**Classroom quadcopter for the BBC micro:bit**

**Who and why**
- Schools and coding clubs want pupils to see their own micro:bit code fly.
- Beginners crash often, so it must be light and repairable in school.

**Volume and cost**
- 10,000 a year, sold in class sets. A cheap product: cost matters greatly.

**Size and mass**
- Within 360 × 360 mm and 65 mm high.
- At most 135 g ready to fly.

**Flight**
- 8 minutes of hover from a rechargeable 3.7 V supply, at no more than 18 W.
- Lift of at least 1.25 times its weight at 3.7 V.
- Holds height and position indoors without satellite navigation.
- Charges from 5 V USB at up to 1 A.

**Must fit**
- micro:bit V2: 51.6 × 42 mm, display up and buttons free.
- Its five 4 mm ring contacts, at 10.16, 11.43, 11.43 and 10.16 mm pitch, taking M3 screws.
- Parts on its back stand up to 5.5 mm proud.
- A USB plug with a 10.6 × 8.5 mm body must go in while it is mounted.

**Safety and abuse**
- A flat wall met at 0.5 m/s must not touch a blade.
- One switch cuts all drives. A blocked propeller stops them within 0.5 s.
- A 0.3 m drop, flat or on one corner, leaves nothing bent or broken.
- Crash-damaged pieces can be replaced in school with a small screwdriver.

**Environment**
- Classrooms and damp sports halls, 10 to 35 °C.

**Open**
- Processes and suppliers.

---

**What the brief comes down to**

I enter 124 g, the sum of the pieces, as the estimated flying mass. The drive is worked out at 120 g, where each rotor hovers at 0.12 × 9.81 / 4 = 0.29 N, and the check below scales it up. The hard cases are 18 W in hover, a wall and a fall.

**Decisions**

1. **Large, slow propellers, geared.** At equal thrust, the ideal air power falls as the diameter grows. A 65 mm propeller straight on the motor needs about twice the power of a 133 mm one. Even without the 15% gear loss, the motors' 15 W becomes about 26 W, which breaks the limit. The 133 mm propeller takes an estimated 4 mN m at 4,600 rpm. Driven directly, that needs about 6 A from a small motor that I hold to 2 A. So each rotor gets one spur stage.

2. **Motor and ratio.** An 8520 coreless motor gives 0.68 mN m per ampere, less 0.12 A of no-load current.
   - 11 to 64 teeth is 5.82:1. At 2 A and 85% efficiency the rotor gets 0.68 × 1.88 × 5.82 × 0.85 = 6.3 mN m, against 4 for hover.
   - Hover takes 1.3 A a motor. With 0.78 ohm in each loop and 14,000 rpm/V, that is 4 × 1.3 × (1.91 + 1.01) = 15.2 W. The electronics add about 0.9 W.

3. **Rotor pattern.** The rotors stand on a 115 mm radius in an X, with opposite ones turning the same way. This leaves 10 mm in plan between each propeller disc and the corner of the 54 mm flight board, so the downwash misses the board. Neighbouring discs are about 28 mm apart.

4. **Tube arms between moulded ends.** A frame moulded in one piece saves screws, but one broken arm scraps it. I use four 3.5 mm square aluminium tubes with 0.4 mm walls, about 1 g each.
   - Full lift of 0.47 N at 84 mm from the hub's mouth gives 0.47 × 84 / 4.6 mm³ = 9 MPa.
   - A thread-forming screw pins each end. The inner four also hold the flight board.
   - The motor's leads run inside the tube.

5. **The pod is gearbox, motor mount and foot.** One nylon moulding fixes the 11.3 mm gear centres, so no joint between mouldings adds error to the mesh. Two MR63 bearings stand 16 mm apart between centres. Lift passes from the wheel's hub into the lower inner ring, and its outer ring bears on a shoulder, so no bearing seat relies on its press fit. The gear force is only 6 / 9.6 = 0.6 N.

6. **Guards on the outer side only.** Full hoops protect better, but cost mass and block air. Each guard's rail is level with the blades, 7.7 mm outside the path of the tips. The ribs pass below, with about 3.7 mm to the tips. The sleeve has 0.14 mm of room, because damp air and the upper bearing widen the nylon column inside it.

7. **Two computers.** The micro:bit runs the pupil's code and the flight board stabilises, so a coding slip can't stop the stabilising loop. Five 6 mm spacers carry signals and power. They clear the 5.5 mm parts on the micro:bit's back and leave 0.5 mm under the USB plug.

8. **Cell below, sensors under it.** An 800 mAh pouch slides in from the front under the hub, near the middle of the craft. A flow camera and a ranger look down for position and height. A keel 3 mm above the floor lands before the lens, which is at 5 mm.

**Making 10,000 a year**

- Hub and battery holder: ABS mouldings. The hub needs four slides for its arm seats.
- Pod, cover and pinion: PA6 mouldings. Wheel: acetal, so that unlike plastics mesh.
- Guard: PP-GF30. Propellers: PP, one mould for each hand, run in white and black.
- Deep seats are drafted, with straight crush ribs that do the gripping.
- Arms: drawn tube, sawn, drilled and anodised. Rotor shafts: ground stainless tube, sawn, milled and tumbled.
- Boards: FR4. Barometer foam: die-cut.
- Bought: motors (two of each hand), bearings, cell, screws, spacers, switch, terminals, plugs and sockets.

**Wiring**

- Each motor's own 130 mm leads run down the cover's fin and through the arm to a two-way screw terminal under the board. Their stripped ends are folded double, and the red or white one goes to the clamp marked +.
- An eight-way lead joins the sensor board. The cell has its own 9 A plug at the front.

**Assembly**

1. Press wheel to shaft and pinion to motor.
2. Fit bearings, motor and guard to the pod. Hold the shaft through the open foot while the propeller goes on and is screwed.
3. Fit arm and cover, feed the motor leads through the arm into the hub, push the pod on and drive the pod screw.
4. Screw the flight board down into the arms and clamp the motor leads in its terminals from below.
5. Fit the sensor board to the holder, the holder to the hub, then the sensor lead, micro:bit and cell.

For service, the cell unlatches by thumb. A guard comes off once its propeller is removed; the shaft must be held meanwhile, since only the propeller keeps it in. For a new arm, pod or motor, the leads are unclamped and drawn out through the arm. Spare motors come with the pinion pressed on. Spare pods must likewise come with their bearings, and spare shafts with their wheel.

**Check against the brief**

- Size: met, 320 × 320 mm over the guards and 57 mm high.
- Mass: about 124 g by estimate. The changes still due may bring it to 129 g; to be weighed.
- Hover power: 16.1 × (124 / 120)^1.5 = 16.9 W by calculation, but 17.9 W at 129 g; to be measured.
- 8 minutes: met by calculation. It uses 16.9 × 8 / 60 = 2.25 of 2.96 Wh, or 17.9 × 8 / 60 = 2.39 Wh for the heavier craft; to be tested.
- Lift: 1.4 × 120 / 124 = 1.35 times the weight at 3.7 V by calculation, but 1.4 × 120 / 129 = 1.3 times once the mass has grown; to be measured.
- Position hold: to be tested.
- USB charging: met, 0.8 A at 5 V.
- micro:bit and USB plug: met, with five M3 spacers at the rings' 10.16 and 11.43 mm pitches, and 0.5 mm below the plug.
- Wall at 0.5 m/s: missed. A guard keeps off the blade up to an estimated 2 N straight inward. That push meets the rail 19 mm above the ribs' roots, so it also lifts the ribs, roughly twice as far as the rail gives way. The 3.7 mm under the tips are gone after about 1.9 mm, which at 124 g stops a drift of only √(2 N × 1.9 mm / 0.124 kg) = 0.18 m/s. The ribs must stay low until they are past the tips, which leaves about 16 mm there and frees the rail's full 7.7 mm. Their shape and thickness have to be worked out, and tested, to keep off the blade up to 0.129 kg × (0.5 m/s)² / 7.7 mm = 4.2 N. A finger or chair leg can also enter between guards, so the instructions must demand a cleared floor, safety glasses, and the switch off before anyone reaches in.
- Switch and blocked propeller: the switch cuts all four drives, and the controller is set to stop them after 0.2 s; to be tested.
- 0.3 m drop, flat: to be tested. The arms should yield at about 3.3 mm of sag, after the keel lands.
- 0.3 m drop on one corner: missed. The fall brings 0.36 J, and an arm yields at about 170 MPa × 4.6 mm³ / 96 mm = 8 N at the foot's outer edge, so it bends. The arms must become glass-fibre tube, which springs further unharmed; its section and the sockets that hold it have to be worked out for 0.129 × 9.81 × 0.3 = 0.38 J and drop-tested, and softer arms may disturb the stabilising.
- Screwdriver repair: met only if the pressed bearings and wheels are supplied in their spare pods and on their spare shafts. Leads spliced in the pod would have to be soldered again with every new arm, pod, pod cover, motor or hub, and screw terminals of 2 × 2.54 mm are wider than the pod's 4 mm pocket. So the motor leads run whole to terminals under the flight board, whose screws can be reached from below.
- Damp halls, 10 to 35 °C: to be tested, above all the guard's fit.
- Cost: not costed. Parts, moulds and assembly must be priced for 10,000 a year before release.

One more weak spot: the arms' first bending mode is estimated at 70 Hz, just below the 77 Hz of hover. The rotors pass through it on every run-up. The section of the glass-fibre arms must keep it well clear of hover.

**Open before release**

- The model below still has the old guards and arms. Both hold up its release.
- Together, their successors may add 5 g: an estimated 4 g for stiffer guards and 1 g for larger sockets. At 129 g, hover takes 16.1 × (129 / 120)^1.5 = 17.9 W. That leaves only 0.1 W, and the propeller's torque is itself an estimate, so hover power and lift must be measured with them.
- The cost at 10,000 a year is still to be worked out.

design.py (build123d, millimetres) builds the pieces and their assembly, and ends with product, the parts list, where each made piece names the folder of its shop programs. Its other words: bodies: what moves as one, the first standing still; joins: how the copies of a body hold; joints: a tree, each at 0 in the pose drawn; holds_by: the pair that keeps a setting, or hand, or load; stops: copies that meet at the end of a range; couples: gears, screws, belts and cables; cables: drawn only; order: each copy with the way it comes from, and how far; show: about six seconds of the product at work; yearly: how many are made in a year; spec: the ratings, loads, sizes and flows of such a product; drives: what moves each axis; balances: it walks, flies, swims or balances. Part 1 of 2:

FILE: design.py
"""A geared classroom quadcopter that carries a BBC micro:bit. +y is forward."""
from math import acos, asin, atan2, cos, degrees, hypot, pi, radians, sin, sqrt, tan

from build123d import *


# ---- General
WALL = 1.0
DRAFT = 0.8
LEAD_IN = 0.3
ROOT_R = 0.4  # in moulded inside corners
PRESS = 0.09  # interference of a moulded seat, across; a pin, lip, barb or shoulder backs each one
PLAY = 0.2  # between mouldings that slide together
CRUSH_RIB_H, CRUSH_RIB_LAND = 0.5, 0.2  # straight ribs in deep, drafted seats
FRAME_SCREW_D, FRAME_PILOT_D, FRAME_CLEAR_D = 1.7, 1.35, 1.9  # thread-forming screws
SMALL_SCREW_D, SMALL_PILOT_D, SMALL_CLEAR_D = 1.4, 1.1, 1.6
ARM_SCREW_L, HOLDER_SCREW_L, SENSOR_SCREW_L, FRAME_PITCH = 10, 6, 4, 0.64

# ---- Rotor pattern: name, angle of the arm, turn seen from above (1 is anticlockwise)
ROTOR_R = 115
ROTORS = [("front right", 45, 1), ("front left", 135, -1), ("rear left", 225, 1), ("rear right", 315, -1)]

# ---- Arm: precision-drawn tube, within 0.03 across
ARM_SIDE, ARM_WALL, ARM_L = 3.5, 0.4, 78
ARM_Z, ARM_START = 29, 15
ARM_HOLE_IN, ARM_HOLE_D = 4, 1.75  # from each end; the screw's shank fills it
ARM_BORE = ARM_SIDE - 2 * ARM_WALL
SOCKET, SOCKET_RIB_Y = ARM_SIDE + 0.1, 1.3
LEAD_HOLE, LEAD_BUSH = 2.3, 0.8  # a moulded bush at each end keeps the leads off the sawn edge

# ---- Spur stage
MODULE, PRESSURE_ANGLE, SHIFT, BACKLASH = 0.3, 20, 0.3, 0.02
PINION_TEETH, GEAR_TEETH = 11, 64
RATIO = GEAR_TEETH / PINION_TEETH
MOTOR_X = -(MODULE * (PINION_TEETH + GEAR_TEETH) / 2 + 0.05)
GEAR_Z, GEAR_FACE, GEAR_WEB, GEAR_RIM_D = 20.4, 2, 1.1, 16.4
GEAR_HUB_D, GEAR_HUB_DROP = 5.2, 3.4
GEAR_PRESS, PINION_PRESS = 0.08, 0.04  # twice the scatter of bores that ground pins form
GEAR_WINDOWS, GEAR_WINDOW_R, GEAR_SPOKE = 6, (4.6, 7.4), 2.6
PINION_Z, PINION_FACE, PINION_COLLAR_D, PINION_L = 19.8, 3, 2.6, 4.2

# ---- Motor: 8520 coreless; bearings: MR63, open, 3 x 6 x 2
MOTOR_D, MOTOR_L, MOTOR_CAP, MOTOR_SHAFT_D, MOTOR_SHAFT_L = 8.5, 20, 1.5, 1, 5
MOTOR_VOLTS, MOTOR_OHMS, MOTOR_AMPS = 3.7, 0.45, 2  # the board holds each motor to this current
LEAD_DROP = (-18.9, 1.05, 38, 32.4)  # where its leads run straight down: x, y to either side, from z, to z
BEARING_D, BEARING_W, INNER_RING_D, OUTER_RING_BORE = 6, 2, 3.9, 5.2
BALL_D, BALL_CIRCLE = 1, 4.5

# ---- Rotor shaft: stainless tube, bought ground to 3 g6, so that it slides through the inner rings
SHAFT_D, SHAFT_WALL, SHAFT_L = 3, 0.3, 35
SHAFT_Z = GEAR_Z - GEAR_HUB_DROP
FLAT_DEPTH, FLAT_L = 0.8, 2.5  # at both ends: each flat clocks its piece, and its shoulder stops it
PROP_SCREW_L, PROP_SCREW_Z, CROSS_HOLE_D = 6, 47.5, 1.5

# ---- Pod: x runs outward from the rotor axis, z from the floor
RING_R, RING_TOP, RING_WALL = 12.5, 24.5, 1.35
DECK_Z = 23  # underside of spokes, motor ledge and column
SPOKE_W, GUSSET_TOP = 1.4, 31
COLUMN_D, COLUMN_TOP, COLUMN_BORE = 7.8, 41, 5.5
CAGE_R, CAGE_TOP, PINION_HOLE_D = 5.5, 39, 5
MOTOR_RIBS = (54, 180, -54)  # angles
CAGE_WINDOW_Z = 25.8
CAGE_WINDOWS = [(-15, -9.4, 36.5), (-8, -4.4, 34)]  # from x, to x, top
KEY_W, KEY_TOP = 1.1, 37
HOOK_T, HOOK_BARB, HOOK_NOSE = 1.8, 0.6, 1.5  # a spring hook on the gusset holds the guard down
FOOT_EDGE = [(-11, 19), (-6, 16.8), (-2.6, 11.5), (-0.4, 4)]  # inboard edge of the side legs
FOOT_TOE = (3, 0)
FOOT_WINDOW = [(-2.5, 20.3), (2, 10.5), (3.8, 2.2)]
FOOT_LEG_W = 4.2
TONGUE_X, TONGUE_NOSE_X, TONGUE_NOSE = (-15.6, -28.2), -33, 5.6
ARM_END = ARM_START + ARM_L - ROTOR_R
POD_SCREW_X = ARM_END - ARM_HOLE_IN
WELL_X, WELL_R, TONGUE_POCKET_W = -17.4, 2.8, 4  # well for the motor leads; its round floor turns them into the arm

# ---- Pod cover
COVER_MOUTH, COVER_NOSE, COVER_W, COVER_H, COVER_BEVEL = -16, -34.3, 8.4, 20, 5
COVER_Z, COVER_EDGE_R = ARM_Z - COVER_H / 2, 0.6
FIN_W, FIN_FOOT, FIN_KNEE, FIN_EDGE_R, TAB_END = 4.6, -25.5, -17.2, 1.2, -14.7
MOTOR_TOP = RING_TOP + MOTOR_L
FIN_TOP = MOTOR_TOP + PLAY + WALL

# ---- Guard: centre lines of its ribs
RIB_W, RIB_H, STAY_W = 1.4, 2.6, 1.6
ROOT_DEEPER, STAY_DEEPER = 2.2, 0.8  # on the underside: the ribs deepen toward the collar
GUARD_Z, RAIL_Z = 35.8, 54.5
GUARD_RISE, GUARD_BENDS = (50, 76), (40, 5)  # the ribs climb between these radii
RAIL_REACH, RAIL_R, RAIL_ANGLE, CORNER_R = 75.5, 85, 39, 13.7
KNOT, FORK_X, FORK_BLEND = (17.6, 22.8), 31, 3
ROOT_X = 1.8  # the side ribs widen toward the collar
STAY_KNEE, STAY_END = (68, 48.4), (RAIL_REACH + 1.2, 52.6)
COLLAR_D, COLLAR_Z, COLLAR_TOP = 10.2, 27.5, 39.7
COLLAR_PLAY = 0.14  # across: room for the column, which the upper bearing and damp air widen

# ---- Propeller: the blade is a cambered aerofoil whose crest runs along the span
PROP_D, CREST_Z = 133, 57  # the tips pass 3.7 over the guard's ribs and 8 inside its rail
LEADING, TRAILING = 5.5, 12
BLADE_T, EDGE_T, NOSE_L = 1.15, 0.55, 1.6  # at the crest and the trailing edge; length of the elliptical nose
DROOP_ROOT, DROOP_TIP = 4.6, 3.2  # of the trailing edge
TIP_R = (2.5, 3)
NOTCH = [(5, -TRAILING), (1, -7), (-6, -LEADING)]
PROP_HUB_D, PROP_SEAT_Y, PROP_SEAT_D = 7, 2.7, 3
PROP_HUB_OFF = 0.2  # the hub's wall is thicker opposite the screw's head, and balances it
PROP_NOSE_D, END_FLOAT = 4.4, 0.4
PROP_Z = COLUMN_TOP + END_FLOAT
PIP_D, PIP_H, PIP_X = 1.6, 0.4, 10  # pips under the anticlockwise propellers and under their arms' sockets pair them

# ---- Hub
HUB_Z, HUB_TOP, HUB_REACH, HUB_SOCKET_W = 26, 32, 31, 5.9
TRAY_R, TRAY_HOLE_D, TRAY_NOTCH_W = 15.1, 14, 12
BOSS_D, BOSS_R = 4.2, ARM_START + ARM_HOLE_IN
POST_D, POST_R = 3.6, 24

# ---- Cell: 752545 pouch, with 2 more for its protection board
CELL_W, CELL_T, CELL_L = 25, 7.5, 47
CELL_PLAY, CELL_SWELL = 0.5, 0.9  # across and along; above

# ---- Battery holder
HOLDER_Z, HOLDER_TOP, HOLDER_REAR, HOLDER_FRONT = 14, 25.5, -21.5, 25.5
CELL_Z, CELL_Y = HOLDER_Z + WALL, HOLDER_REAR + 1.2
ROOF_Z, ROOF_END, NOSE_END, NOSE_Z = CELL_Z + CELL_T + CELL_SWELL, -9, -19, 14.9
HOLDER_W, ROOF_T = CELL_W + CELL_PLAY + 3, 1.2
MOUTH_Y, MOUTH_FLARE = (16.5, 19.5), 1  # the side walls flare and end here, and leave the cell's end to be pinched
OVAL, OVAL_Z = (22.4, 5.2), 18.8
EAR_D, EAR_H, EAR_PILOT, EAR_SINK_D, EAR_SINK = 5.6, 3.6, 0.9, 3.6, 1.6
POST_Z = HOLDER_Z + EAR_H - EAR_PILOT
LATCH_W, LATCH_T, LATCH_ROOT, LATCH_SLOT = 11, 2.2, 3.6, 1.2  # 3 N on its tab frees the cell
BARB_H, BARB_L, TAB_L = 1.7, 4, 8.5  # the thumb tab reaches past the barb
LATCH_TRAVEL, LATCH_STOP_D, LATCH_STOP_Y = 2, 1.6, 25.2  # until its peg lands on the sensor board
LIP_X, LIP_Y, LIP_T, LIP_RAMP = 10.2, (10.5, 15.5), 2.1, (3, 1.2)  # two lips keep the cell from tilting over the barb
BARB_Y = CELL_Y + CELL_L + CELL_PLAY
KEEL_Z, KEEL_T, KEEL_FOOT, KEEL_STAY = 3, 1.4, 12, 7  # it meets the floor 2 before the lens does, and before the arms yield

# ---- Flight board
BOARD_SIDE, BOARD_T, BOARD_CORNER, BOARD_TOP = 54, 1, 1.5, 39
BOARD_Z = BOARD_TOP - BOARD_T
RING_PAD_Y, RING_PAD_HOLE = -23.5, 1.2
LAMP_XY, POWER_LAMP = 25.2, (25.2, 9.4)
SWITCH_AT, SWITCH_BODY, SWITCH_KNOB, SWITCH_TRAVEL = (18.6, 23.2), (8.6, 3.6, 4), (1.5, 2.2), 2
USB_AT, USB_BODY, USB_MOUTH = (24.8, 3.4), (5, 7.5, 2.5), (6.9, 1.85)  # micro-USB B
PORT_AT, PORT_BODY = (24.8, -6.4), (4.2, 8.25, 4.25)  # JST GH, 4 ways
TERMINAL_AT, TERMINAL_BODY, TERMINAL_PITCH, TERMINAL_ENTRY = (19, 7.6), (5.6, 6.2, 8.5), 2.54, 3.5  # screw terminals for the motor leads; too wide for the pods
CELL_SOCKET_AT, BT_BODY, BT_FOOT, BT_PITCH, BT_PLUG_OUT = (-9.5, 24), (6.6, 6, 3.6), 3, 2.8, 4.5  # BT2.0; the plug stands clear of the board's edge
LINK_SOCKET_AT, SH_BODY, SH_PITCH, SH_WAYS, SH_PLUG_OUT = (-24, 8.5), (2.9, 10, 4.25), 1, 8, 2  # JST SH
WIRE_D, CELL_WIRE_D, LINK_WIRE_D = 0.8, 1.5, 0.6
PLUG_GRIP = 0.04
BAROMETER_AT, FOAM_SIDE, FOAM_T, FOAM_CORNER = (-6.7, 7), 6, 3, 1
NTC_AT, NTC_HEAD, NTC_PITCH, NTC_LEG_D = (-3.6, 1.4), (3, 4), 2, 0.5  # thermistor; it reaches down through the hub to the cell
USB_LANE = (5.8, 17)  # half width and rear end of the strip kept bare for the micro:bit's USB plug, 10.6 x 8.5

# ---- Sensor board under the holder
SENSOR_AT, SENSOR_SIZE, SENSOR_T, SENSOR_STAND = (0, 15.5), (24, 22), 1, 4
SENSOR_Z = HOLDER_Z - SENSOR_STAND - SENSOR_T
SENSOR_HOLES = [(9, -8), (9, 8), (-9, 8)]  # in the board's own frame, which lies face down
SENSOR_SOCKET_AT, FLOW_AT, RANGER_AT = (9.6, 0), (0, 0), (-8, 0)
FLOW_BODY, LENS_D, LENS_H = (6, 6, 2.2), 5, 1.8

# ---- micro:bit V2 and its spacers
MICROBIT, MICROBIT_T, MICROBIT_CORNER, MICROBIT_Y = (51.6, 42), 1.6, 3, -4
RING_X, RING_HOLE_D, RING_OUT_D, RING_IN = (-21.59, -11.43, 0, 11.43, 21.59), 4, 6.4, 6.2
RING_Y = RING_IN - MICROBIT[1] / 2
FINGER_PITCH, FINGER_W, FINGER_L, GOLD_T = 1.27, 1, 6, 0.1
BUTTON_X, BUTTON_SIDE, BUTTON_H, BUTTON_KNOB = 19.8, 6.2, 3.5, (3.5, 1.05)
MATRIX_PITCH, MATRIX_Y, MATRIX_LED, MICROPHONE = 4, -1.1, (1, 2, 0.6), (8.1, 10.6)
SPACER_D, SPACER_H, SPACER_PILOT_D = 5, 6, 4
CONTACT_SCREW_D, CONTACT_SCREW_L, CONTACT_HEAD = 3, 6, (5.6, 1.2)
MICROBIT_Z = BOARD_TOP + SPACER_H

ON_FLOOR = (Align.CENTER, Align.CENTER, Align.MIN)
HANGING = (Align.CENTER, Align.CENTER, Align.MAX)


def lean(height):
    """How far a drafted wall leans over that height."""
    return height * tan(radians(DRAFT))


def polar(r, angle):
    return r * cos(radians(angle)), r * sin(radians(angle))


def peg(d, z0, z1, at=(0, 0)):
    """A drafted round boss or cored hole, d across at z0, that narrows toward z1."""
    with BuildPart(mode=Mode.PRIVATE) as cone:
        with Locations(Location((*at, z0), (0 if z1 > z0 else 180, 0, 0))):
            Cone(d / 2, d / 2 - lean(abs(z1 - z0)), abs(z1 - z0), align=ON_FLOOR)
    return cone.part


def slab(x, y, z0, z1, taper=DRAFT):
    """A drafted block or pocket over the ranges x and y at z0, that narrows toward z1."""
    face = Face.make_rect(x[1] - x[0], y[1] - y[0], Plane((sum(x) / 2, sum(y) / 2, z0), (1, 0, 0), (0, 0, z1 - z0)))
    return Solid.extrude_taper(face, (0, 0, z1 - z0), taper)


def inboard(x):
    """The plane across the arm at x, looking toward the hub."""
    return Plane((x, 0, ARM_Z), (0, 1, 0), (-1, 0, 0))


def crush_ribs(places):
    """The sections of wedge ribs: each has its crest at its place, and widens along that place's x."""
    crest, foot = CRUSH_RIB_LAND / 2, CRUSH_RIB_LAND / 2 + CRUSH_RIB_H
    rib = Face(Wire.make_polygon([(0, crest), (0, -crest), (CRUSH_RIB_H, -foot), (CRUSH_RIB_H, foot)]))
    return [place * rib for place in places]


def arm_socket(mouth, end):
    """The room for an arm: a drafted square seat with a lead-in. Its ribs stand in pairs above and below, so that the arm can't twist."""
    depth = abs(end - mouth)
    plane, wide = Plane((mouth, 0, ARM_Z), (0, 1, 0), (end - mouth, 0, 0)), SOCKET + 2 * lean(depth)
    ribs = [Rot(0, 0, angle) * Pos((ARM_SIDE - PRESS) / 2, y) for angle in (0, 90, 180, 270) for y in ((-SOCKET_RIB_Y, SOCKET_RIB_Y) if angle % 180 else (0,))]
    with BuildPart(mode=Mode.PRIVATE) as room:
        with BuildSketch(plane):
            Rectangle(wide, wide)
        extrude(amount=depth, taper=DRAFT)
        with BuildSketch(plane.offset(LEAD_IN)):
            add(crush_ribs(ribs))
        extrude(amount=depth, mode=Mode.SUBTRACT)
        with BuildSketch(plane):
            Rectangle(wide + LEAD_IN, wide + LEAD_IN)
        extrude(amount=(wide + LEAD_IN - ARM_SIDE) / 2 + 0.1, taper=45)
    return room.part


def ribbed_seat(d, mouth, floor, ribs, at=(0, 0)):
    """The room of a deep round seat along z: drafted, for a piece d across, with crush ribs at these angles, and a lead-in."""
    depth = abs(floor - mouth)
    wide = d + 0.1 + 2 * lean(depth)
    with BuildPart(mode=Mode.PRIVATE) as room:
        add(peg(wide, 0, depth))
        with BuildSketch():
            add(crush_ribs(Rot(0, 0, angle) * Pos((d - PRESS) / 2, 0) for angle in ribs))
        extrude(amount=depth, mode=Mode.SUBTRACT)
        Cone(wide / 2 + 0.05, d / 2 - 0.1, 2 * LEAD_IN, align=ON_FLOOR)
    return room.part.moved(Location((*at, mouth), (0 if floor > mouth else 180, 0, 0)))


def seat(d, mouth, floor, at=(0, 0)):
    """The room of a round seat along z, with a lead-in at its mouth."""
    with BuildPart(mode=Mode.PRIVATE) as room:
        with Locations(Location((*at, mouth), (0 if floor > mouth else 180, 0, 0))):
            Cylinder(d / 2, abs(floor - mouth), align=ON_FLOOR)
            Cone(d / 2 + LEAD_IN / 2, d / 2, LEAD_IN, align=ON_FLOOR)
    return room.part


def pilot(mouth, floor, at, size=FRAME_PILOT_D):
    """The cored hole for a thread-forming screw: drafted, at the pilot's size halfway down, with a lead-in."""
    d = size + lean(abs(floor - mouth))
    with BuildPart(mode=Mode.PRIVATE) as room:
        add(peg(d, mouth, floor, at))
        with Locations(Location((*at, mouth), (0 if floor > mouth else 180, 0, 0))):
            Cone(d / 2 + LEAD_IN / 2, d / 2 - 0.1, 2 * LEAD_IN, align=ON_FLOOR)
    return room.part


# ======== Frame

def tray_room():
    room = peg(2 * (TRAY_R - WALL), HUB_TOP, HUB_Z + WALL)
    return room.fillet(ROOT_R, room.edges().sort_by(Axis.Z)[:1])


def make_hub():
    """Arms along x and y; it stands turned by 45 degrees."""
    with BuildPart() as hub:
        # Tray that takes the motor leads, with a ring below that holds the cell down
        add(peg(2 * TRAY_R, HUB_Z, HUB_TOP))
        add(peg(TRAY_HOLE_D + 2 * WALL + 0.2, HUB_Z, ROOF_Z))
        # Four sockets, each with a boss for the board above and a post for the holder below
        with PolarLocations(0, 4):
            add(slab((TRAY_R - 2, HUB_REACH), (-HUB_SOCKET_W / 2, HUB_SOCKET_W / 2), HUB_Z, HUB_TOP))
            add(peg(BOSS_D, HUB_TOP, BOARD_Z, (BOSS_R, 0)))
            add(peg(POST_D, HUB_Z, POST_Z, (POST_R, 0)))
        fillet([e for e in hub.edges().filter_by(GeomType.CIRCLE) if e.radius < BOSS_D and HUB_Z - 0.1 < e.arc_center.Z < HUB_TOP + 0.1], ROOT_R)
        with PolarLocations(0, 2):
            add(peg(PIP_D, HUB_Z, HUB_Z - PIP_H, (HUB_REACH - PIP_D, 0)))
        add(tray_room(), mode=Mode.SUBTRACT)
        add(peg(TRAY_HOLE_D, ROOF_Z, HUB_Z + WALL), mode=Mode.SUBTRACT)
        with PolarLocations(0, 2, start_angle=135):
            add(slab((TRAY_R - 4, TRAY_R + 1), (-TRAY_NOTCH_W / 2, TRAY_NOTCH_W / 2), HUB_TOP, HUB_Z + WALL), mode=Mode.SUBTRACT)
        with PolarLocations(0, 4):
            add(arm_socket(HUB_REACH, ARM_START), mode=Mode.SUBTRACT)
            with Locations((ARM_START, 0, ARM_Z)):
                Box(4, LEAD_HOLE, LEAD_HOLE, mode=Mode.SUBTRACT)
            add(pilot(BOARD_Z, ARM_Z, (BOSS_R, 0)), mode=Mode.SUBTRACT)
            add(pilot(POST_Z, HUB_Z, (POST_R, 0)), mode=Mode.SUBTRACT)
    return hub.part


def make_arm():
    with BuildPart() as arm:
        with BuildSketch(Plane.YZ):
            Rectangle(ARM_SIDE, ARM_SIDE)
            Rectangle(ARM_BORE, ARM_BORE, mode=Mode.SUBTRACT)
        extrude(amount=ARM_L)
        with Locations((ARM_HOLE_IN, 0), (ARM_L - ARM_HOLE_IN, 0)):
            Hole(ARM_HOLE_D / 2)
    return arm.part


def holder_rear_room():
    """Under the roof, open downward."""
    half = (CELL_W + CELL_PLAY) / 2 + lean(ROOF_Z - HOLDER_Z)
    room = slab((-half, half), (CELL_Y - lean(ROOF_Z - HOLDER_Z), ROOF_END + 0.3), HOLDER_Z, ROOF_Z)
    return room.fillet(ROOT_R, room.edges().filter_by(Axis.Y).group_by(Axis.Z)[-1])


def lip_rooms():
    """Under the two lips, open downward through the floor."""
    wall = (CELL_W + CELL_PLAY) / 2 + 2 * lean(HOLDER_TOP - HOLDER_Z)
    return [slab(sorted((side * (LIP_X - 0.3), side * wall)), (LIP_Y[0] - 0.3, LIP_Y[1] + 0.3), HOLDER_Z, ROOF_Z + LIP_RAMP[1] + 0.2) for side in (1, -1)]


def mouth(half, end, z0, z1):
    """A drafted block or pocket that flares from this half width toward the front, up to y = end."""
    wide = half + MOUTH_FLARE * (end - MOUTH_Y[0]) / (MOUTH_Y[1] - MOUTH_Y[0])
    corners = [(half, MOUTH_Y[0], z0), (wide, end, z0), (-wide, end, z0), (-half, MOUTH_Y[0], z0)]
    return Solid.extrude_taper(Face(Wire.make_polygon(corners[::1 if z1 > z0 else -1])), (0, 0, z1 - z0), DRAFT)


def keel():
    """A rib across the underside, at the latch's root, with two stays behind it."""
    half, rear = HOLDER_W / 2 - 0.2, LATCH_ROOT - KEEL_T
    with BuildPart(mode=Mode.PRIVATE) as rib:
        add(slab((-half, half), (rear, LATCH_ROOT), HOLDER_Z, KEEL_Z))
        for side in (1, -1):
            split(bisect_by=Plane((side * KEEL_FOOT / 2, 0, KEEL_Z), z_dir=(side * (HOLDER_Z - KEEL_Z - 2), 0, KEEL_FOOT / 2 - half)), keep=Keep.BOTTOM)
        for x in (-LATCH_W / 3, LATCH_W / 3):
            stay = slab((x - 0.6, x + 0.6), (rear - KEEL_STAY, rear + 0.5), HOLDER_Z, HOLDER_Z - KEEL_STAY)
            add(stay.split(Plane((x, rear - KEEL_STAY, HOLDER_Z - 0.5), z_dir=(0, -1, -1.2)), Keep.BOTTOM))
    return rib.part


def sensor_bosses():
    return [(SENSOR_AT[0] - x, SENSOR_AT[1] + y) for x, y in SENSOR_HOLES]


def make_battery_holder():
    half, bay = HOLDER_W / 2, (CELL_W + CELL_PLAY) / 2 + lean(HOLDER_TOP - CELL_Z)
    with BuildPart() as holder:
        # Tray with a roofed nose
        add(slab((-half, half), (HOLDER_REAR, HOLDER_FRONT), HOLDER_Z, HOLDER_TOP))
        chamfer([e for e in holder.edges().filter_by(lambda e: e.length > 5 and abs(e.tangent_at().Z) > 0.9) if e.center().Y < 0], WALL)
        with Locations((0, NOSE_END, ROOF_Z + ROOF_T)):
            Box(2 * HOLDER_W, 10, 5, align=(Align.CENTER, Align.MAX, Align.MIN), mode=Mode.SUBTRACT)
        with Locations((0, NOSE_END, NOSE_Z)):
            Box(2 * HOLDER_W, 10, 5, align=(Align.CENTER, Align.MAX, Align.MAX), mode=Mode.SUBTRACT)
        # Flared mouth; in front of it only the floor goes on
        add(mouth(half - 0.05, MOUTH_Y[1] + 0.5, HOLDER_Z, HOLDER_TOP))
        add(slab((-HOLDER_W, HOLDER_W), (MOUTH_Y[1], HOLDER_FRONT + 5), HOLDER_TOP, CELL_Z), mode=Mode.SUBTRACT)
        # Ears for the hub's posts, each tied to the side wall
        for _, angle, _ in ROTORS:
            x, y = polar(POST_R, angle)
            add(peg(EAR_D, HOLDER_Z, HOLDER_Z + EAR_H, (x, y)))
            with Locations(((half + 0.3) * x / abs(x), y, HOLDER_Z)):
                Box(2, 2, EAR_H - EAR_PILOT, align=ON_FLOOR)
            add(seat(POST_D - 2 * lean(HUB_Z - POST_Z) + PLAY, HOLDER_Z + EAR_H, POST_Z, (x, y)), mode=Mode.SUBTRACT)
            with Locations((x, y, HOLDER_Z)):
                Cylinder(EAR_SINK_D / 2, EAR_SINK, align=ON_FLOOR, mode=Mode.SUBTRACT)
                Hole(FRAME_CLEAR_D / 2)
        # Bay
        room = slab((-bay, bay), (ROOF_END - 0.3, HOLDER_FRONT + 5), HOLDER_TOP, CELL_Z)
        add(room.fillet(ROOT_R, room.edges().filter_by(Axis.Y).group_by(Axis.Z)[0]), mode=Mode.SUBTRACT)
        add(mouth(bay - 0.1, MOUTH_Y[1] + 1, HOLDER_TOP, CELL_Z), mode=Mode.SUBTRACT)
        with Locations((0, 0, ROOF_Z + ROOF_T)):
            Box(2 * bay, 2 * CELL_L, 5, align=ON_FLOOR, mode=Mode.SUBTRACT)
        add(holder_rear_room(), mode=Mode.SUBTRACT)
        with BuildSketch(Plane.XZ.offset(-CELL_Y - 0.5)):
            with Locations((0, OVAL_Z)):
                Ellipse(OVAL[0] / 2, OVAL[1] / 2)
        extrude(amount=3, mode=Mode.SUBTRACT)
        add(lip_rooms(), mode=Mode.SUBTRACT)
        with BuildSketch(Plane.YZ.offset(LIP_X), Plane.YZ.offset(-bay - 0.5)):
            back, front = LIP_Y
            Polygon((back, ROOF_Z), (front - LIP_RAMP[0], ROOF_Z), (front, ROOF_Z + LIP_RAMP[1]), (front, ROOF_Z + LIP_T), (back, ROOF_Z + LIP_T), align=None)
        extrude(amount=bay + 0.5 - LIP_X)
        # Latch: a thick tongue in the floor, whose barb catches the cell's front end
        with BuildSketch(Plane.XY.offset(HOLDER_Z)):
            with Locations(*[(side * (LATCH_W + LATCH_SLOT) / 2, LATCH_ROOT + CELL_L / 2) for side in (-1, 1)]):
                SlotOverall(CELL_L, LATCH_SLOT, rotation=90)
        extrude(amount=WALL, mode=Mode.SUBTRACT)
        with BuildSketch(Plane.YZ):
            root, under, tab = LATCH_ROOT - KEEL_T / 2, CELL_Z - LATCH_T, CELL_Z - 0.4
            Polygon((root, under), (BARB_Y + TAB_L, under), (BARB_Y + TAB_L, tab), (BARB_Y + BARB_L, tab), (BARB_Y + 0.6, CELL_Z + BARB_H),
                    (BARB_Y, CELL_Z + BARB_H), (BARB_Y, CELL_Z), (root, CELL_Z), align=None)
        extrude(amount=LATCH_W / 2, both=True)
        add(peg(LATCH_STOP_D, under, HOLDER_Z - SENSOR_STAND + LATCH_TRAVEL, (0, LATCH_STOP_Y)))
        # Keel, under the centre of mass and just behind the sensors
        add(keel())
        # Bosses for the sensor board
        for at in sensor_bosses():
            add(peg(POST_D, HOLDER_Z, HOLDER_Z - SENSOR_STAND, at))
            add(pilot(HOLDER_Z - SENSOR_STAND, HOLDER_Z, at, SMALL_PILOT_D), mode=Mode.SUBTRACT)
    return holder.part


# ======== Pod

def teardrop(inset):
    """The plan of the gear ring: round about the rotor, drawn out to the motor."""
    big, small = RING_R - inset, CAGE_R - inset
    turn = 90 + degrees(asin((RING_R - CAGE_R) / -MOTOR_X))
    a, b = Vector(polar(big, turn)), Vector(polar(small, turn)) + (MOTOR_X, 0)
    return Face(Wire([Edge.make_three_point_arc((a.X, -a.Y), (big, 0), a), Edge.make_line(a, b),
                      Edge.make_three_point_arc(b, (MOTOR_X - small, 0), (b.X, -b.Y)), Edge.make_line((b.X, -b.Y), (a.X, -a.Y))]))


def gear_room():
    """Inside the ring and the foot, open downward."""
    return Solid.extrude_taper(teardrop(RING_WALL), (0, 0, RING_TOP), DRAFT)


def motor_room():
    return ribbed_seat(MOTOR_D, CAGE_TOP, RING_TOP, MOTOR_RIBS, (MOTOR_X, 0))


def foot_window():
    """A window between the foot's legs, seen from the side."""
    with BuildSketch(mode=Mode.PRIVATE) as window:
        with BuildLine():
            top, _, low = FOOT_WINDOW
            ThreePointArc(*FOOT_WINDOW)
            Polyline(low, (2 * RING_R, low[1]), (2 * RING_R, top[1]), top)
        make_face()
        fillet(window.vertices().sort_by(Axis.X)[:2], 1.5)
    return window.sketch


def cage_windows():
    """The windows in the motor cage, seen from the side."""
    with BuildSketch(mode=Mode.PRIVATE) as windows:
        for x0, x1, top in CAGE_WINDOWS:
            with Locations((x0, CAGE_WINDOW_Z)):
                RectangleRounded(x1 - x0, top - CAGE_WINDOW_Z, 0.5, align=Align.MIN)
    return windows.sketch


def tongue_pockets():
    """Above the socket, the well that the motor leads climb, and below the socket."""
    half = TONGUE_POCKET_W / 2
    well = slab((ARM_END + LEAD_BUSH, WELL_X - 0.2), (0.3 - half, half - 0.3), ARM_Z + TONGUE_NOSE / 2, ARM_Z - LEAD_HOLE / 2 - 0.1)
    return (slab((TONGUE_X[1] + WALL, WELL_X), (-half, half), CAGE_TOP, ARM_Z + TONGUE_NOSE / 2),
            well.fillet(WELL_R, well.edges().group_by(Axis.Z)[0].sort_by(Axis.X)[-1:]),
            slab((POD_SCREW_X + 2, WELL_X), (-half, half), COVER_Z, ARM_Z - TONGUE_NOSE / 2))


def lead_funnel():
    """From the arm's bore into the well, without a step for a lead's end to catch on."""
    with BuildPart(mode=Mode.PRIVATE) as funnel:
        for x, side in ((ARM_END, ARM_BORE), (ARM_END + LEAD_BUSH + 0.1, LEAD_HOLE)):
            with BuildSketch(inboard(x)):
                Rectangle(side, side)
        loft()
    return funnel.part


def make_pod():
    motor = (MOTOR_X, 0)
    with BuildPart() as pod:
        # Gear ring, drawn down into a foot of three legs and a hoop
        extrude(Plane((0, 0, RING_TOP), (1, 0, 0), (0, 0, -1)) * teardrop(0), RING_TOP, taper=DRAFT)
        add(gear_room(), mode=Mode.SUBTRACT)
        with BuildSketch(Plane.XZ):
            with BuildLine():
                edge = Spline(*FOOT_EDGE, tangents=[(1, 0), (0.2, -1)])
                TangentArc(edge @ 1, FOOT_TOE, tangent=edge % 1)
                Polyline(FOOT_TOE, (FOOT_TOE[0], -1), (-2 * RING_R, -1), (-2 * RING_R, FOOT_EDGE[0][1]), FOOT_EDGE[0])
            make_face()
        extrude(amount=2 * RING_R, both=True, mode=Mode.SUBTRACT)
        for side in (1, -1):
            extrude(Plane.XZ.offset(side * FOOT_LEG_W / 2) * foot_window(), 2 * RING_R, dir=(0, -side, 0), mode=Mode.SUBTRACT)
        # Bearing column on its spokes and gusset
        add(peg(COLUMN_D + 2 * lean(COLUMN_TOP - RING_TOP), RING_TOP, COLUMN_TOP))
        with BuildSketch(Plane.XY.offset(DECK_Z)):
            Circle(COLUMN_D / 2 + lean(COLUMN_TOP - RING_TOP))
            Rectangle(SPOKE_W, 2 * RING_R - RING_WALL)
            Rectangle(2 * RING_R - RING_WALL, SPOKE_W)
            with Locations(motor):
                Circle(CAGE_R - 0.4)
        extrude(amount=RING_TOP - DECK_Z)
        gusset = slab((0, RING_R - 1), (-SPOKE_W / 2, SPOKE_W / 2), RING_TOP, COLUMN_TOP)
        add(gusset.split(Plane((RING_R - 1.1, 0, RING_TOP), z_dir=(GUSSET_TOP - RING_TOP, 0, RING_R - 1 - COLUMN_D / 2)), Keep.BOTTOM))
        # Hook over the guard's collar
        with BuildSketch(Plane.XZ):
            x, z = COLLAR_D / 2 + 0.05, COLLAR_TOP + 0.1
            Polygon((x, RING_TOP), (x + HOOK_T, RING_TOP), (x + HOOK_T, z + HOOK_NOSE), (x + 0.3, z + HOOK_NOSE), (x - HOOK_BARB, z + 0.3), (x - HOOK_BARB, z), (x, z), align=None)
        extrude(amount=SPOKE_W / 2, both=True)
        # Motor cage, and the web to the column that keys the guard
        add(peg(2 * CAGE_R, RING_TOP, CAGE_TOP, motor))
        web = KEY_W / 2 + lean(KEY_TOP - RING_TOP)
        add(slab((MOTOR_X, 0), (-web, web), RING_TOP, KEY_TOP))
        extrude(Plane.XZ * cage_windows(), CAGE_R + 1, both=True, mode=Mode.SUBTRACT)
        # Tongue that takes the arm and carries the cover
        with BuildSketch(inboard(TONGUE_X[0])):
            with Locations((0, PLAY / 2)):
                Rectangle(COVER_W - 2 * WALL - PLAY, COVER_H - 2 * WALL - PLAY + 2 * lean(TONGUE_X[0] - COVER_MOUTH))
        extrude(amount=TONGUE_X[0] - TONGUE_X[1], taper=DRAFT)
        with BuildSketch(inboard(TONGUE_X[1])):
            Rectangle(TONGUE_NOSE - 0.1, TONGUE_NOSE)
        extrude(amount=TONGUE_X[1] - TONGUE_NOSE_X)
        add(tongue_pockets(), mode=Mode.SUBTRACT)
        add(arm_socket(TONGUE_NOSE_X, ARM_END), mode=Mode.SUBTRACT)
        add(lead_funnel(), mode=Mode.SUBTRACT)
        add(pilot(COVER_Z + WALL, ARM_Z, (POD_SCREW_X, 0)), mode=Mode.SUBTRACT)
        # Seats of the motor (8520) and the bearings (MR63)
        add(motor_room(), mode=Mode.SUBTRACT)
        add(peg(PINION_HOLE_D, RING_TOP, DECK_Z, motor), mode=Mode.SUBTRACT)
        add(peg(COLUMN_BORE, COLUMN_TOP, DECK_Z + BEARING_W), mode=Mode.SUBTRACT)
        add(seat(BEARING_D - PRESS, COLUMN_TOP, COLUMN_TOP - BEARING_W), mode=Mode.SUBTRACT)
        add(seat(BEARING_D - PRESS, DECK_Z, DECK_Z + BEARING_W), mode=Mode.SUBTRACT)
    return pod.part


def cover_shape(inset):
    """The cover's outside, or with an inset its room: a bevelled box under a sloping fin."""
    with BuildPart(mode=Mode.PRIVATE) as shape:
        with BuildSketch(inboard(COVER_MOUTH)):
            Rectangle(COVER_W - 2 * inset, COVER_H - 2 * inset)
        extrude(amount=COVER_MOUTH - COVER_NOSE - inset, taper=DRAFT)
        chamfer(shape.edges().filter_by(Axis.Y).group_by(Axis.X)[0], COVER_BEVEL - 0.6 * inset)
        if not inset:
            cheeks = shape.faces().sort_by(Axis.Y)
            fillet([e for e in cheeks[0].edges() + cheeks[-1].edges() if e.center().X < COVER_MOUTH - 1], COVER_EDGE_R)
        root = ARM_Z + COVER_H / 2 - 0.5 - inset
        with BuildPart() as fin:
            with BuildSketch(Plane((COVER_MOUTH, 0, FIN_TOP - inset), (0, 1, 0), (-1, 0, 0))):
                Rectangle(FIN_W - 2 * inset, COVER_H / 2, align=(Align.CENTER, Align.MIN))
            extrude(amount=COVER_MOUTH - FIN_FOOT, taper=DRAFT)
            knee, foot = Vector(FIN_KNEE + 0.4 * inset, 0, FIN_TOP - inset), Vector(FIN_FOOT + 0.4 * inset, 0, root)
            split(bisect_by=Plane(knee, z_dir=(knee - foot).cross(Vector(0, -1, 0))), keep=Keep.TOP)
            if not inset:
                fillet([e for e in fin.edges() if 0.5 < abs(e.tangent_at().Z) < 0.9], FIN_EDGE_R)
    return shape.part


def make_pod_cover():
    with BuildPart() as cover:
        add(cover_shape(0))
        add(cover_shape(WALL), mode=Mode.SUBTRACT)
        # Tab over the motor's end cap
        with BuildSketch(Plane.XY.offset(FIN_TOP)):
            with Locations((COVER_MOUTH, 0)):
                Rectangle(TAB_END - COVER_MOUTH, FIN_W, align=(Align.MIN, Align.CENTER))
        extrude(amount=-WALL)
        # The mouth follows the motor cage
        with Locations((MOTOR_X, 0, COVER_Z)):
            Cylinder(CAGE_R + PLAY, CAGE_TOP + PLAY - COVER_Z, align=ON_FLOOR, mode=Mode.SUBTRACT)
        with Locations((COVER_NOSE, 0, ARM_Z)):
            Box(3 * WALL, ARM_SIDE + PLAY, ARM_SIDE + PLAY, mode=Mode.SUBTRACT)
        # Screw hole with a spot face
        with Locations((POD_SCREW_X, 0, COVER_Z)):
            Cylinder(FRAME_CLEAR_D / 2, 2 * WALL, align=ON_FLOOR, mode=Mode.SUBTRACT)
            Cylinder(EAR_SINK_D / 2, 0.2, align=ON_FLOOR, mode=Mode.SUBTRACT)
    return cover.part


# ======== Guard

def guard_dish(below, above, deeper=0):
    """The dished layer that the guard's ribs lie in, from `below` under their middle line to `above` over it; at the axis it reaches deeper."""
    def line(rise, root):
        return [(r, z + rise - root * max(0, 1 - r / GUARD_RISE[1])) for r, z in zip((0, *GUARD_RISE, 2 * RAIL_R), (GUARD_Z, GUARD_Z, RAIL_Z, RAIL_Z))]

    with BuildPart(mode=Mode.PRIVATE) as dish:
        with BuildSketch(Plane.XZ) as section:
            Polygon(*line(-below, deeper), *line(above, 0)[::-1], align=None)
            for r, bend in zip(GUARD_RISE, GUARD_BENDS):
                fillet(section.vertices().filter_by_position(Axis.X, r - 0.01, r + 0.01), bend)
        revolve(revolution_arc=360)
    return dish.part.rotate(Axis.Z, 180)


def guard_field(apex):
    """The field inside the rail's and the side ribs' centre lines, closed by two lines to x = apex."""
    centre, knot = Vector(RAIL_REACH - RAIL_R, 0), Vector(KNOT)
    corner = centre + polar(RAIL_R - CORNER_R, RAIL_ANGLE)
    reach = corner - knot
    heading = degrees(atan2(reach.Y, reach.X) + asin(CORNER_R / reach.length))
    a, b, c = (corner + polar(CORNER_R, turn) for turn in (heading + 90, (heading + 90 + RAIL_ANGLE) / 2, RAIL_ANGLE))
    with BuildSketch(mode=Mode.PRIVATE) as field:
        with BuildLine():
            Polyline((apex, 0), knot, a)
            ThreePointArc(a, b, c)
            mirror(about=Plane.XZ)
            ThreePointArc(c, (RAIL_REACH, 0), (c.X, -c.Y))
        make_face()
    return field.sketch


def stay_section(below, above):
    """The middle rib, which climbs from the fork to under the rail."""
    line = [(FORK_X - 0.5, GUARD_Z), (FORK_X + FORK_BLEND, GUARD_Z), STAY_KNEE, STAY_END]
    return [(x, z - below) for x, z in line] + [(x, z + above) for x, z in line[::-1]]


def collar_room():
    """The taper that slips over the pod's column, with slots for its web and its gusset."""
    column, half = COLUMN_D + 2 * lean(COLUMN_TOP - COLLAR_Z), (SPOKE_W + PLAY) / 2
    bore = column + COLLAR_PLAY
    with BuildPart(mode=Mode.PRIVATE) as room:
        add(peg(bore, COLLAR_Z, COLLAR_TOP))
        # Four straight ribs grip at the lower end, where the slots let the sleeve spring, and run out below its closed ring
        with BuildSketch(Plane.XY.offset(COLLAR_Z)):
            add(crush_ribs(Rot(0, 0, angle) * Pos((column - PRESS) / 2, 0) for angle in range(45, 360, 90)))
        extrude(amount=KEY_TOP - COLLAR_Z, mode=Mode.SUBTRACT)
        with Locations((0, 0, COLLAR_Z)):
            Cone(bore / 2 + LEAD_IN, bore / 2 - LEAD_IN, 4 * LEAD_IN, align=ON_FLOOR)
        add(slab((-COLLAR_D / 2 - 0.5, 0), (-half, half), COLLAR_Z, KEY_TOP))
        add(slab((0, COLLAR_D / 2 + 0.5), (-half, half), COLLAR_Z, GUSSET_TOP + PLAY))
    return room.part


def make_guard():
    with BuildPart() as guard:
        # Rail, side ribs and fork, with a blended root for the middle rib
        with BuildSketch(mode=Mode.PRIVATE) as outer_window:
            offset(guard_field(FORK_X), -RIB_W / 2, kind=Kind.INTERSECTION)
            fillet(outer_window.vertices().sort_by(Axis.X)[:2], 3)
        with BuildSketch(mode=Mode.PRIVATE) as inner_window:
            Polygon((ROOT_X, 0), (KNOT[0], -KNOT[1]), (FORK_X, 0), KNOT, align=None)
            offset(amount=-RIB_W / 2, kind=Kind.INTERSECTION)
            fillet(inner_window.vertices(), 1.5)
        with BuildSketch() as plan:
            offset(guard_field(0), RIB_W / 2)
            add([outer_window.sketch, inner_window.sketch], mode=Mode.SUBTRACT)
            with Locations((FORK_X, 0)):
                Rectangle(FORK_BLEND, STAY_W, align=(Align.MIN, Align.CENTER))
            fillet(plan.vertices().filter_by_position(Axis.X, FORK_X, FORK_X + 1), FORK_BLEND)
        extrude(amount=RAIL_Z + RIB_H)
        add(guard_dish(RIB_H / 2, RIB_H / 2, ROOT_DEEPER), mode=Mode.INTERSECT)
        with BuildSketch(Plane.XZ):
            Polygon(*stay_section(RIB_H / 2 + STAY_DEEPER, RIB_H / 2), align=None)
        extrude(amount=STAY_W / 2, both=True)
        # Collar: a long sleeve, whose inboard slot seats on the pod's web
        add([peg(COLLAR_D, GUARD_Z, end) for end in (COLLAR_TOP, COLLAR_Z)])
        add(collar_room(), mode=Mode.SUBTRACT)
    return guard.part


# ======== Drive

def spur(teeth, shift, first):
    """An involute outline; its first tooth points at that angle."""
    pitch, alpha = MODULE * teeth / 2, radians(PRESSURE_ANGLE)
    base, tip, root = pitch * cos(alpha), pitch + MODULE * (1 + shift), pitch - MODULE * (1.25 - shift)
    thick = MODULE * (pi / 2 + 2 * shift * tan(alpha)) - BACKLASH

    def flank(r, at, side):
        roll = acos(min(base / r, 1))
        return polar(r, at + side * degrees(thick / (2 * pitch) + tan(alpha) - alpha - tan(roll) + roll))

    start = max(base, root)
    radii = (start, (start + tip) / 2, tip)
    edges = []
    for at in (first + k * 360 / teeth for k in range(teeth)):
        edges += [Edge.make_three_point_arc(*(flank(r, at, side) for r in radii)) for side in (-1, 1)]
        edges += [Edge.make_line(flank(start, at, side), flank(root, at, side)) for side in (-1, 1) if root < base]
        edges.append(Edge.make_line(flank(tip, at, -1), flank(tip, at, 1)))
        edges.append(Edge.make_line(flank(root, at, 1), flank(root, at + 360 / teeth, -1)))
    return Face(Wire(edges))


def flat(z):
    """What one flat takes off the shaft, from that height up; in a hub it is the key."""
    with BuildPart(mode=Mode.PRIVATE) as block:
        with Locations((0, SHAFT_D / 2 - FLAT_DEPTH, z)):
            Box(SHAFT_D, FLAT_DEPTH + 0.1, FLAT_L, align=(Align.CENTER, Align.MIN, Align.MIN))
    return block.part


def make_main_gear():
    top = DECK_Z - GEAR_Z
    with BuildPart() as gear:
        extrude(spur(GEAR_TEETH, -SHIFT, 180 / GEAR_TEETH), GEAR_FACE, dir=(0, 0, 1))
        add(peg(GEAR_RIM_D, GEAR_FACE, GEAR_WEB), mode=Mode.SUBTRACT)
        with BuildSketch() as windows:
            Circle(GEAR_WINDOW_R[1])
            Circle(GEAR_WINDOW_R[0], mode=Mode.SUBTRACT)
            with PolarLocations(GEAR_WINDOW_R[0], GEAR_WINDOWS):
                Rectangle(2 * GEAR_WINDOW_R[0], GEAR_SPOKE, mode=Mode.SUBTRACT)
            fillet(windows.vertices(), 0.4)
        extrude(amount=GEAR_FACE, mode=Mode.SUBTRACT)
        # Hub; its cone bears on the lower bearing's inner ring
        add(peg(GEAR_HUB_D, 0, -GEAR_HUB_DROP))
        Cylinder(GEAR_HUB_D / 2, GEAR_FACE, align=ON_FLOOR)
        with Locations((0, 0, GEAR_FACE)):
            Cone(GEAR_HUB_D / 2, INNER_RING_D / 2 + 0.1, top - GEAR_FACE, align=ON_FLOOR)
        fillet([e for e in gear.edges().filter_by(GeomType.CIRCLE).filter_by_position(Axis.Z, -0.1, GEAR_WEB + 0.1) if e.is_closed], ROOT_R)
        # Bore, with a flat that the shaft's shoulder stops on
        add(seat(SHAFT_D - GEAR_PRESS, top, -GEAR_HUB_DROP), mode=Mode.SUBTRACT)
        add(flat(-GEAR_HUB_DROP))
    return gear.part


def make_pinion():
    with BuildPart() as pinion:
        extrude(spur(PINION_TEETH, SHIFT, 0), PINION_FACE, dir=(0, 0, 1))
        add(peg(PINION_COLLAR_D, PINION_FACE, PINION_L))
        add(seat(MOTOR_SHAFT_D - PINION_PRESS, PINION_L, 0), mode=Mode.SUBTRACT)
    return pinion.part


def make_rotor_shaft():
    with BuildPart() as shaft:
        Cylinder(SHAFT_D / 2, SHAFT_L, align=ON_FLOOR)
        Hole(SHAFT_D / 2 - SHAFT_WALL)
        add([flat(0), flat(SHAFT_L - FLAT_L)], mode=Mode.SUBTRACT)
        with Locations(Plane.XZ.shift_origin((0, 0, PROP_SCREW_Z - SHAFT_Z))):
            Hole(CROSS_HOLE_D / 2)
    return shaft.part


def camber(x, depth):
    """The height at the crest, and the radius, of a cambered face at that place of the span. depth: under the blade's back, at the crest and at the edge."""
    droop = DROOP_ROOT + (DROOP_TIP - DROOP_ROOT) * (2 * x / PROP_D) ** 2 + depth[1] - depth[0]
    return CREST_Z - PROP_Z - depth[0], (TRAILING ** 2 + droop ** 2) / (2 * droop)


def on_camber(x, y, depth):
    crest, r = camber(x, depth)
    return y, crest - r + sqrt(r ** 2 - y ** 2)


def blade_layer(top, bottom):
    """A cambered layer over the whole span, between two depths."""
    wide = TRAILING + 1
    with BuildPart(mode=Mode.PRIVATE) as layer:
        for x in (-PROP_D / 2 - 1, 0, PROP_D / 2 + 1):
            with BuildSketch(Plane.YZ.offset(x)):
                with BuildLine():
                    arcs = [ThreePointArc(*[on_camber(x, y, depth) for y in (-wide, 0, wide)]) for depth in (top, bottom)]
                    for end in (0, 1):
                        Line(arcs[0] @ end, arcs[1] @ end)
                make_face()
        loft()
    return layer.part


def nose_cutter(turn):
    """What rounds the leading edge of the blade along +x."""
    middle, start = (BLADE_T / 2, EDGE_T / 2), -NOTCH[-1][0] + 2
    y = turn * (LEADING - NOSE_L - 0.05)
    with BuildPart(mode=Mode.PRIVATE) as cutter:
        for x in (start, PROP_D / 4, PROP_D / 2 + 1):
            slope = degrees(asin(y / camber(x, middle)[1]))
            with BuildSketch(Plane.YZ.offset(x)):
                with Locations(Location(on_camber(x, y, middle), 90 - 90 * turn - slope)):
                    Rectangle(2 * NOSE_L, 3 * BLADE_T, align=(Align.MIN, Align.CENTER))
                    Ellipse(NOSE_L, BLADE_T / 2 + 0.05, mode=Mode.SUBTRACT)
        loft()
    return cutter.part

def shaft_room():
    """The hub's bore: crush ribs centre it, and a key at its end lines the cross holes up."""
    depth = SHAFT_Z + SHAFT_L - PROP_Z
    with BuildPart(mode=Mode.PRIVATE) as room:
        add(ribbed_seat(SHAFT_D, 0, depth + PLAY, range(45, 360, 90)))
        add([flat(depth - FLAT_L), flat(depth - FLAT_L + PLAY)], mode=Mode.SUBTRACT)
    return room.part


def propeller(turn):
    """Two blades along x. turn: 1 lifts when it runs anticlockwise, -1 clockwise."""
    tip = PROP_D / 2
    blade = [(tip, LEADING), (tip, -TRAILING), *NOTCH]
    with BuildPart() as prop:
        with BuildSketch() as plan:
            Polygon(*[(side * x, side * turn * y) for side in (1, -1) for x, y in blade][::-turn], align=None)
            for (x, y), r in zip(blade, (*TIP_R, 2, 5, 20)):
                fillet([v for v in plan.vertices() if hypot(abs(v.X) - abs(x), abs(v.Y) - abs(y)) < 0.01], r)
        extrude(amount=CREST_Z)
        add(blade_layer((0, 0), (BLADE_T, EDGE_T)), mode=Mode.INTERSECT)
        with PolarLocations(0, 2):
            add(nose_cutter(turn), mode=Mode.SUBTRACT)
        # Hub; its cone rests over the upper bearing's inner ring
        under = CREST_Z - PROP_Z - BLADE_T
        with Locations((0, -PROP_HUB_OFF)):
            add(peg(PROP_HUB_D, under + 0.4, WALL))
            Cone(PROP_NOSE_D / 2, PROP_HUB_D / 2 - lean(under + 0.4 - WALL), WALL, align=ON_FLOOR)
        add(shaft_room(), mode=Mode.SUBTRACT)
        add(peg(SHAFT_D - 2 * FLAT_DEPTH + 0.5, SHAFT_Z + SHAFT_L - PROP_Z, under, (0, -FLAT_DEPTH / 2)), mode=Mode.SUBTRACT)
        if turn > 0:
            add([peg(PIP_D, under + 0.2, under - PIP_H, (x, 0)) for x in (-PIP_X, PIP_X)])
        # Cross screw
        with Locations(Plane((0, PROP_SEAT_Y, PROP_SCREW_Z - PROP_Z), z_dir=(0, 1, 0))):
            Cylinder(PROP_SEAT_D / 2, 2, align=ON_FLOOR, mode=Mode.SUBTRACT)
            Cylinder(SMALL_PILOT_D / 2, PROP_HUB_D, align=HANGING, mode=Mode.SUBTRACT)
    return prop.part


def make_propeller_ccw():
    return propeller(1)


def make_propeller_cw():
    return propeller(-1)


# ======== Boards

def arm_screws():
    return [polar(BOSS_R, angle) for _, angle, _ in ROTORS]


def spacers():
    return [(x, MICROBIT_Y + RING_Y) for x in RING_X]


def make_flight_board():
    with BuildPart() as board:
        with BuildSketch():
            RectangleRounded(BOARD_SIDE, BOARD_SIDE, BOARD_CORNER)
        extrude(amount=BOARD_T)
        with Locations(*arm_screws()):
            Hole(FRAME_CLEAR_D / 2)
        with Locations(*spacers()):
            Hole((SPACER_PILOT_D + 0.1) / 2)
        with Locations(*[(x, RING_PAD_Y) for x in RING_X]):
            Hole(RING_PAD_HOLE / 2)
    return board.part


def make_sensor_board():
    with BuildPart() as board:
        with BuildSketch():
            RectangleRounded(*SENSOR_SIZE, BOARD_CORNER)
        extrude(amount=SENSOR_T)
        with Locations(*SENSOR_HOLES):
            Hole(SMALL_CLEAR_D / 2)
    return board.part


def make_barometer_foam():
    with BuildPart() as foam:
        with BuildSketch():
            RectangleRounded(FOAM_SIDE, FOAM_SIDE, FOAM_CORNER)
        extrude(amount=FOAM_T)
    return foam.part


# ======== Bought parts

def make_motor():
    """The can, with its face at z = 0 and the shaft below."""
    with BuildPart() as can:
        Cylinder(MOTOR_D / 2, MOTOR_L - MOTOR_CAP, align=ON_FLOOR)
        chamfer(can.edges().sort_by(Axis.Z)[0], LEAD_IN)
        with Locations((0, 0, MOTOR_L - MOTOR_CAP)):
            Cylinder(MOTOR_D / 2 - 0.1, MOTOR_CAP, align=ON_FLOOR)
        with Locations((-1.2, 0, MOTOR_L)):
            Box(3.6, 5, 0.6, align=ON_FLOOR)
        Cylinder(MOTOR_SHAFT_D / 2 + 0.02, MOTOR_L - MOTOR_CAP, align=ON_FLOOR, mode=Mode.SUBTRACT)
        with Locations((0, 0, 2)):
            Cylinder(MOTOR_D / 2 - 0.4, MOTOR_L - 5, align=ON_FLOOR, mode=Mode.SUBTRACT)
        with PolarLocations(MOTOR_D / 3, 4):
            Cylinder(0.5, 2, align=ON_FLOOR, mode=Mode.SUBTRACT)
    return can.part


def make_motor_rotor():
    """The shaft with the self-supporting winding."""
    with BuildPart() as rotor:
        with Locations((0, 0, -MOTOR_SHAFT_L)):
            Cylinder(MOTOR_SHAFT_D / 2, MOTOR_SHAFT_L + MOTOR_L - MOTOR_CAP - 0.1, align=ON_FLOOR)
        with Locations((0, 0, 2.1)):
            Cylinder(MOTOR_D / 2 - 0.6, MOTOR_L - 5.2, align=ON_FLOOR)
    return rotor.part


def ball_path(play):
    return Pos(0, 0, BEARING_W / 2) * Torus(BALL_CIRCLE / 2, BALL_D / 2 + play, mode=Mode.PRIVATE)


def make_bearing_outer():
    # Balls and cage are one with the outer ring
    with BuildPart() as ring:
        Cylinder(BEARING_D / 2, BEARING_W, align=ON_FLOOR)
        Hole(OUTER_RING_BORE / 2)
        add(ball_path(0))
    return ring.part


def make_bearing_inner():
    with BuildPart() as ring:
        Cylinder(INNER_RING_D / 2, BEARING_W, align=ON_FLOOR)
        Hole(SHAFT_D / 2)
        add(ball_path(0.01), mode=Mode.SUBTRACT)
    return ring.part


def cross_recess(d, top):
    """The cross in the head of a screw of that size."""
    with BuildPart(mode=Mode.PRIVATE) as recess:
        with BuildSketch(Plane.XY.offset(top)):
            Rectangle(0.9 * d, 0.2 * d)
            Rectangle(0.2 * d, 0.9 * d)
        extrude(amount=-0.35 * d)
    return recess.part


def make_tapping_screw(d, length, blunt=False):
    head, high = 1.9 * d, 0.83 * d
    tip, point = (d / 2 - LEAD_IN, LEAD_IN) if blunt else (0.1 * d, 0.8 * d)
    with BuildPart() as screw:
        with BuildSketch(Plane.XZ):
            Polygon((0, -length), (tip, -length), (d / 2, point - length), (d / 2, 0), (head / 2, 0), (head / 2, 0.58 * high), (0.35 * head, high), (0, high), align=None)
        revolve()
        add(cross_recess(d, high), mode=Mode.SUBTRACT)
    return screw.part


def make_contact_screw():
    with BuildPart() as screw:
        Cylinder(CONTACT_HEAD[0] / 2, CONTACT_HEAD[1], align=ON_FLOOR)
        fillet(screw.edges().sort_by(Axis.Z)[-1], 0.4)
        Cylinder(CONTACT_SCREW_D / 2, CONTACT_SCREW_L, align=HANGING)
        chamfer(screw.edges().sort_by(Axis.Z)[0], LEAD_IN)
        add(cross_recess(CONTACT_SCREW_D - 0.5, CONTACT_HEAD[1]), mode=Mode.SUBTRACT)
    return screw.part


def make_spacer():
    with BuildPart() as spacer:
        Cylinder(SPACER_D / 2, SPACER_H, align=ON_FLOOR)
        Cylinder(SPACER_PILOT_D / 2, BOARD_T - 0.1, align=HANGING)
        Hole(CONTACT_SCREW_D / 2)
    return spacer.part


def make_cell():
    """Its rear end is at y = 0, its underside at z = 0."""
    with BuildPart() as cell:
        Box(CELL_W, CELL_L, CELL_T, align=(Align.CENTER, Align.MIN, Align.MIN))
        fillet(cell.edges().filter_by(Axis.Y), 1.5)
    return cell.part


def make_microbit():
    """The board, with the sockets, speaker, reset button and chips on its back."""
    with BuildPart() as board:
        with BuildSketch() as outline:
            Rectangle(*MICROBIT)
            fillet(outline.vertices().group_by(Axis.Y)[-1], MICROBIT_CORNER)
            fillet(outline.vertices().group_by(Axis.Y)[0], 1)
            with Locations(*[(x, -MICROBIT[1] / 2) for x in RING_X]):
                SlotOverall(RING_HOLE_D, 1.6, mode=Mode.SUBTRACT)
            with Locations(*[(x, RING_Y) for x in RING_X]):
                Circle(RING_HOLE_D / 2, mode=Mode.SUBTRACT)
            with Locations(MICROPHONE):
                Circle(0.4, mode=Mode.SUBTRACT)
        extrude(amount=MICROBIT_T)
        for at, size in (((-20, 17.2), (7.9, 7.6, 5.5)), ((0, 18.5), (7.5, 5, 2.5)), ((-10, 18), (4.5, 4.5, 1.6)), ((0, 0), (11, 11, 3)), ((14, 5), (7, 7, 0.9)), ((-15, 3), (5, 5, 0.9))):
            with Locations(at):
                Box(*size, align=HANGING)
    return board.part


def make_microbit_contacts():
    """Five rings and sixteen fingers at 1.27 pitch."""
    edge = -MICROBIT[1] / 2
    with BuildPart() as gold:
        with BuildSketch():
            with Locations((0, edge + FINGER_L / 2 + 0.4)):
                Rectangle(MICROBIT[0] - 0.8, FINGER_L - 0.8)
            with Locations(*[(x, RING_Y) for x in RING_X]):
                Circle(RING_OUT_D / 2)
                Circle(RING_HOLE_D / 2, mode=Mode.SUBTRACT)
            gaps = [k * FINGER_PITCH + FINGER_PITCH / 2 for k in range(-20, 20)]
            with Locations(*[(x, edge + FINGER_L / 2) for x in gaps if min(abs(x - ring) for ring in RING_X) > RING_OUT_D / 2 - 0.1]):
                Rectangle(FINGER_PITCH - FINGER_W, FINGER_L + 1, mode=Mode.SUBTRACT)
        extrude(amount=GOLD_T)
    return gold.part


def make_microbit_leds():
    with BuildPart() as leds:
        with GridLocations(MATRIX_PITCH, MATRIX_PITCH, 5, 5):
            Box(*MATRIX_LED, align=ON_FLOOR)
    return leds.part


def make_microbit_button():
    with BuildPart() as button:
        Box(BUTTON_SIDE, BUTTON_SIDE, BUTTON_H, align=ON_FLOOR)
        with Locations((0, 0, BUTTON_H)):
            Cylinder(BUTTON_KNOB[0] / 2, BUTTON_KNOB[1], align=ON_FLOOR)
            with GridLocations(BUTTON_SIDE - 1.8, BUTTON_SIDE - 1.8, 2, 2):
                Cylinder(0.5, 0.5, align=ON_FLOOR)
    return button.part


def make_microbit_button_plate():
    with BuildPart() as plate:
        with BuildSketch():
            Rectangle(BUTTON_SIDE, BUTTON_SIDE)
            Circle(BUTTON_KNOB[0] / 2 + 0.1, mode=Mode.SUBTRACT)
            with GridLocations(BUTTON_SIDE - 1.8, BUTTON_SIDE - 1.8, 2, 2):
                Circle(0.5, mode=Mode.SUBTRACT)
        extrude(amount=0.3)
    return plate.part


def make_switch():
    with BuildPart() as case:
        Box(*SWITCH_BODY, align=ON_FLOOR)
        with Locations((0, 0, 1.5)):
            Box(SWITCH_KNOB[0] + SWITCH_TRAVEL + 2.2, SWITCH_KNOB[0] + 1.1, 2.1, align=ON_FLOOR, mode=Mode.SUBTRACT)
            Box(SWITCH_KNOB[0] + SWITCH_TRAVEL, SWITCH_KNOB[0] + 0.1, SWITCH_BODY[2], align=ON_FLOOR, mode=Mode.SUBTRACT)
    return case.part


def make_switch_slider():
    with BuildPart() as slider:
        with Locations((0, 0, 1.55)):
            Box(SWITCH_KNOB[0] + 2, SWITCH_KNOB[0] + 1, 2, align=ON_FLOOR)
            Box(SWITCH_KNOB[0], SWITCH_KNOB[0], SWITCH_BODY[2] + SWITCH_KNOB[1] - 1.55, align=ON_FLOOR)
    return slider.part


def make_usb_socket():
    """Micro-USB B; the mouth looks toward +x."""
    with BuildPart() as socket:
        Box(*USB_BODY, align=ON_FLOOR)
        chamfer(socket.edges().filter_by(Axis.X).group_by(Axis.Z)[0], 0.8)
        with BuildSketch(Plane((USB_BODY[0] / 2, 0, USB_BODY[2] / 2), (0, 1, 0), (1, 0, 0))) as mouth:
            Rectangle(*USB_MOUTH)
            chamfer(mouth.vertices().group_by(Axis.Y)[0], 0.7)
            with Locations((0, 0.25)):
                Rectangle(5, 0.6, mode=Mode.SUBTRACT)
        extrude(amount=-3.5, mode=Mode.SUBTRACT)
    return socket.part
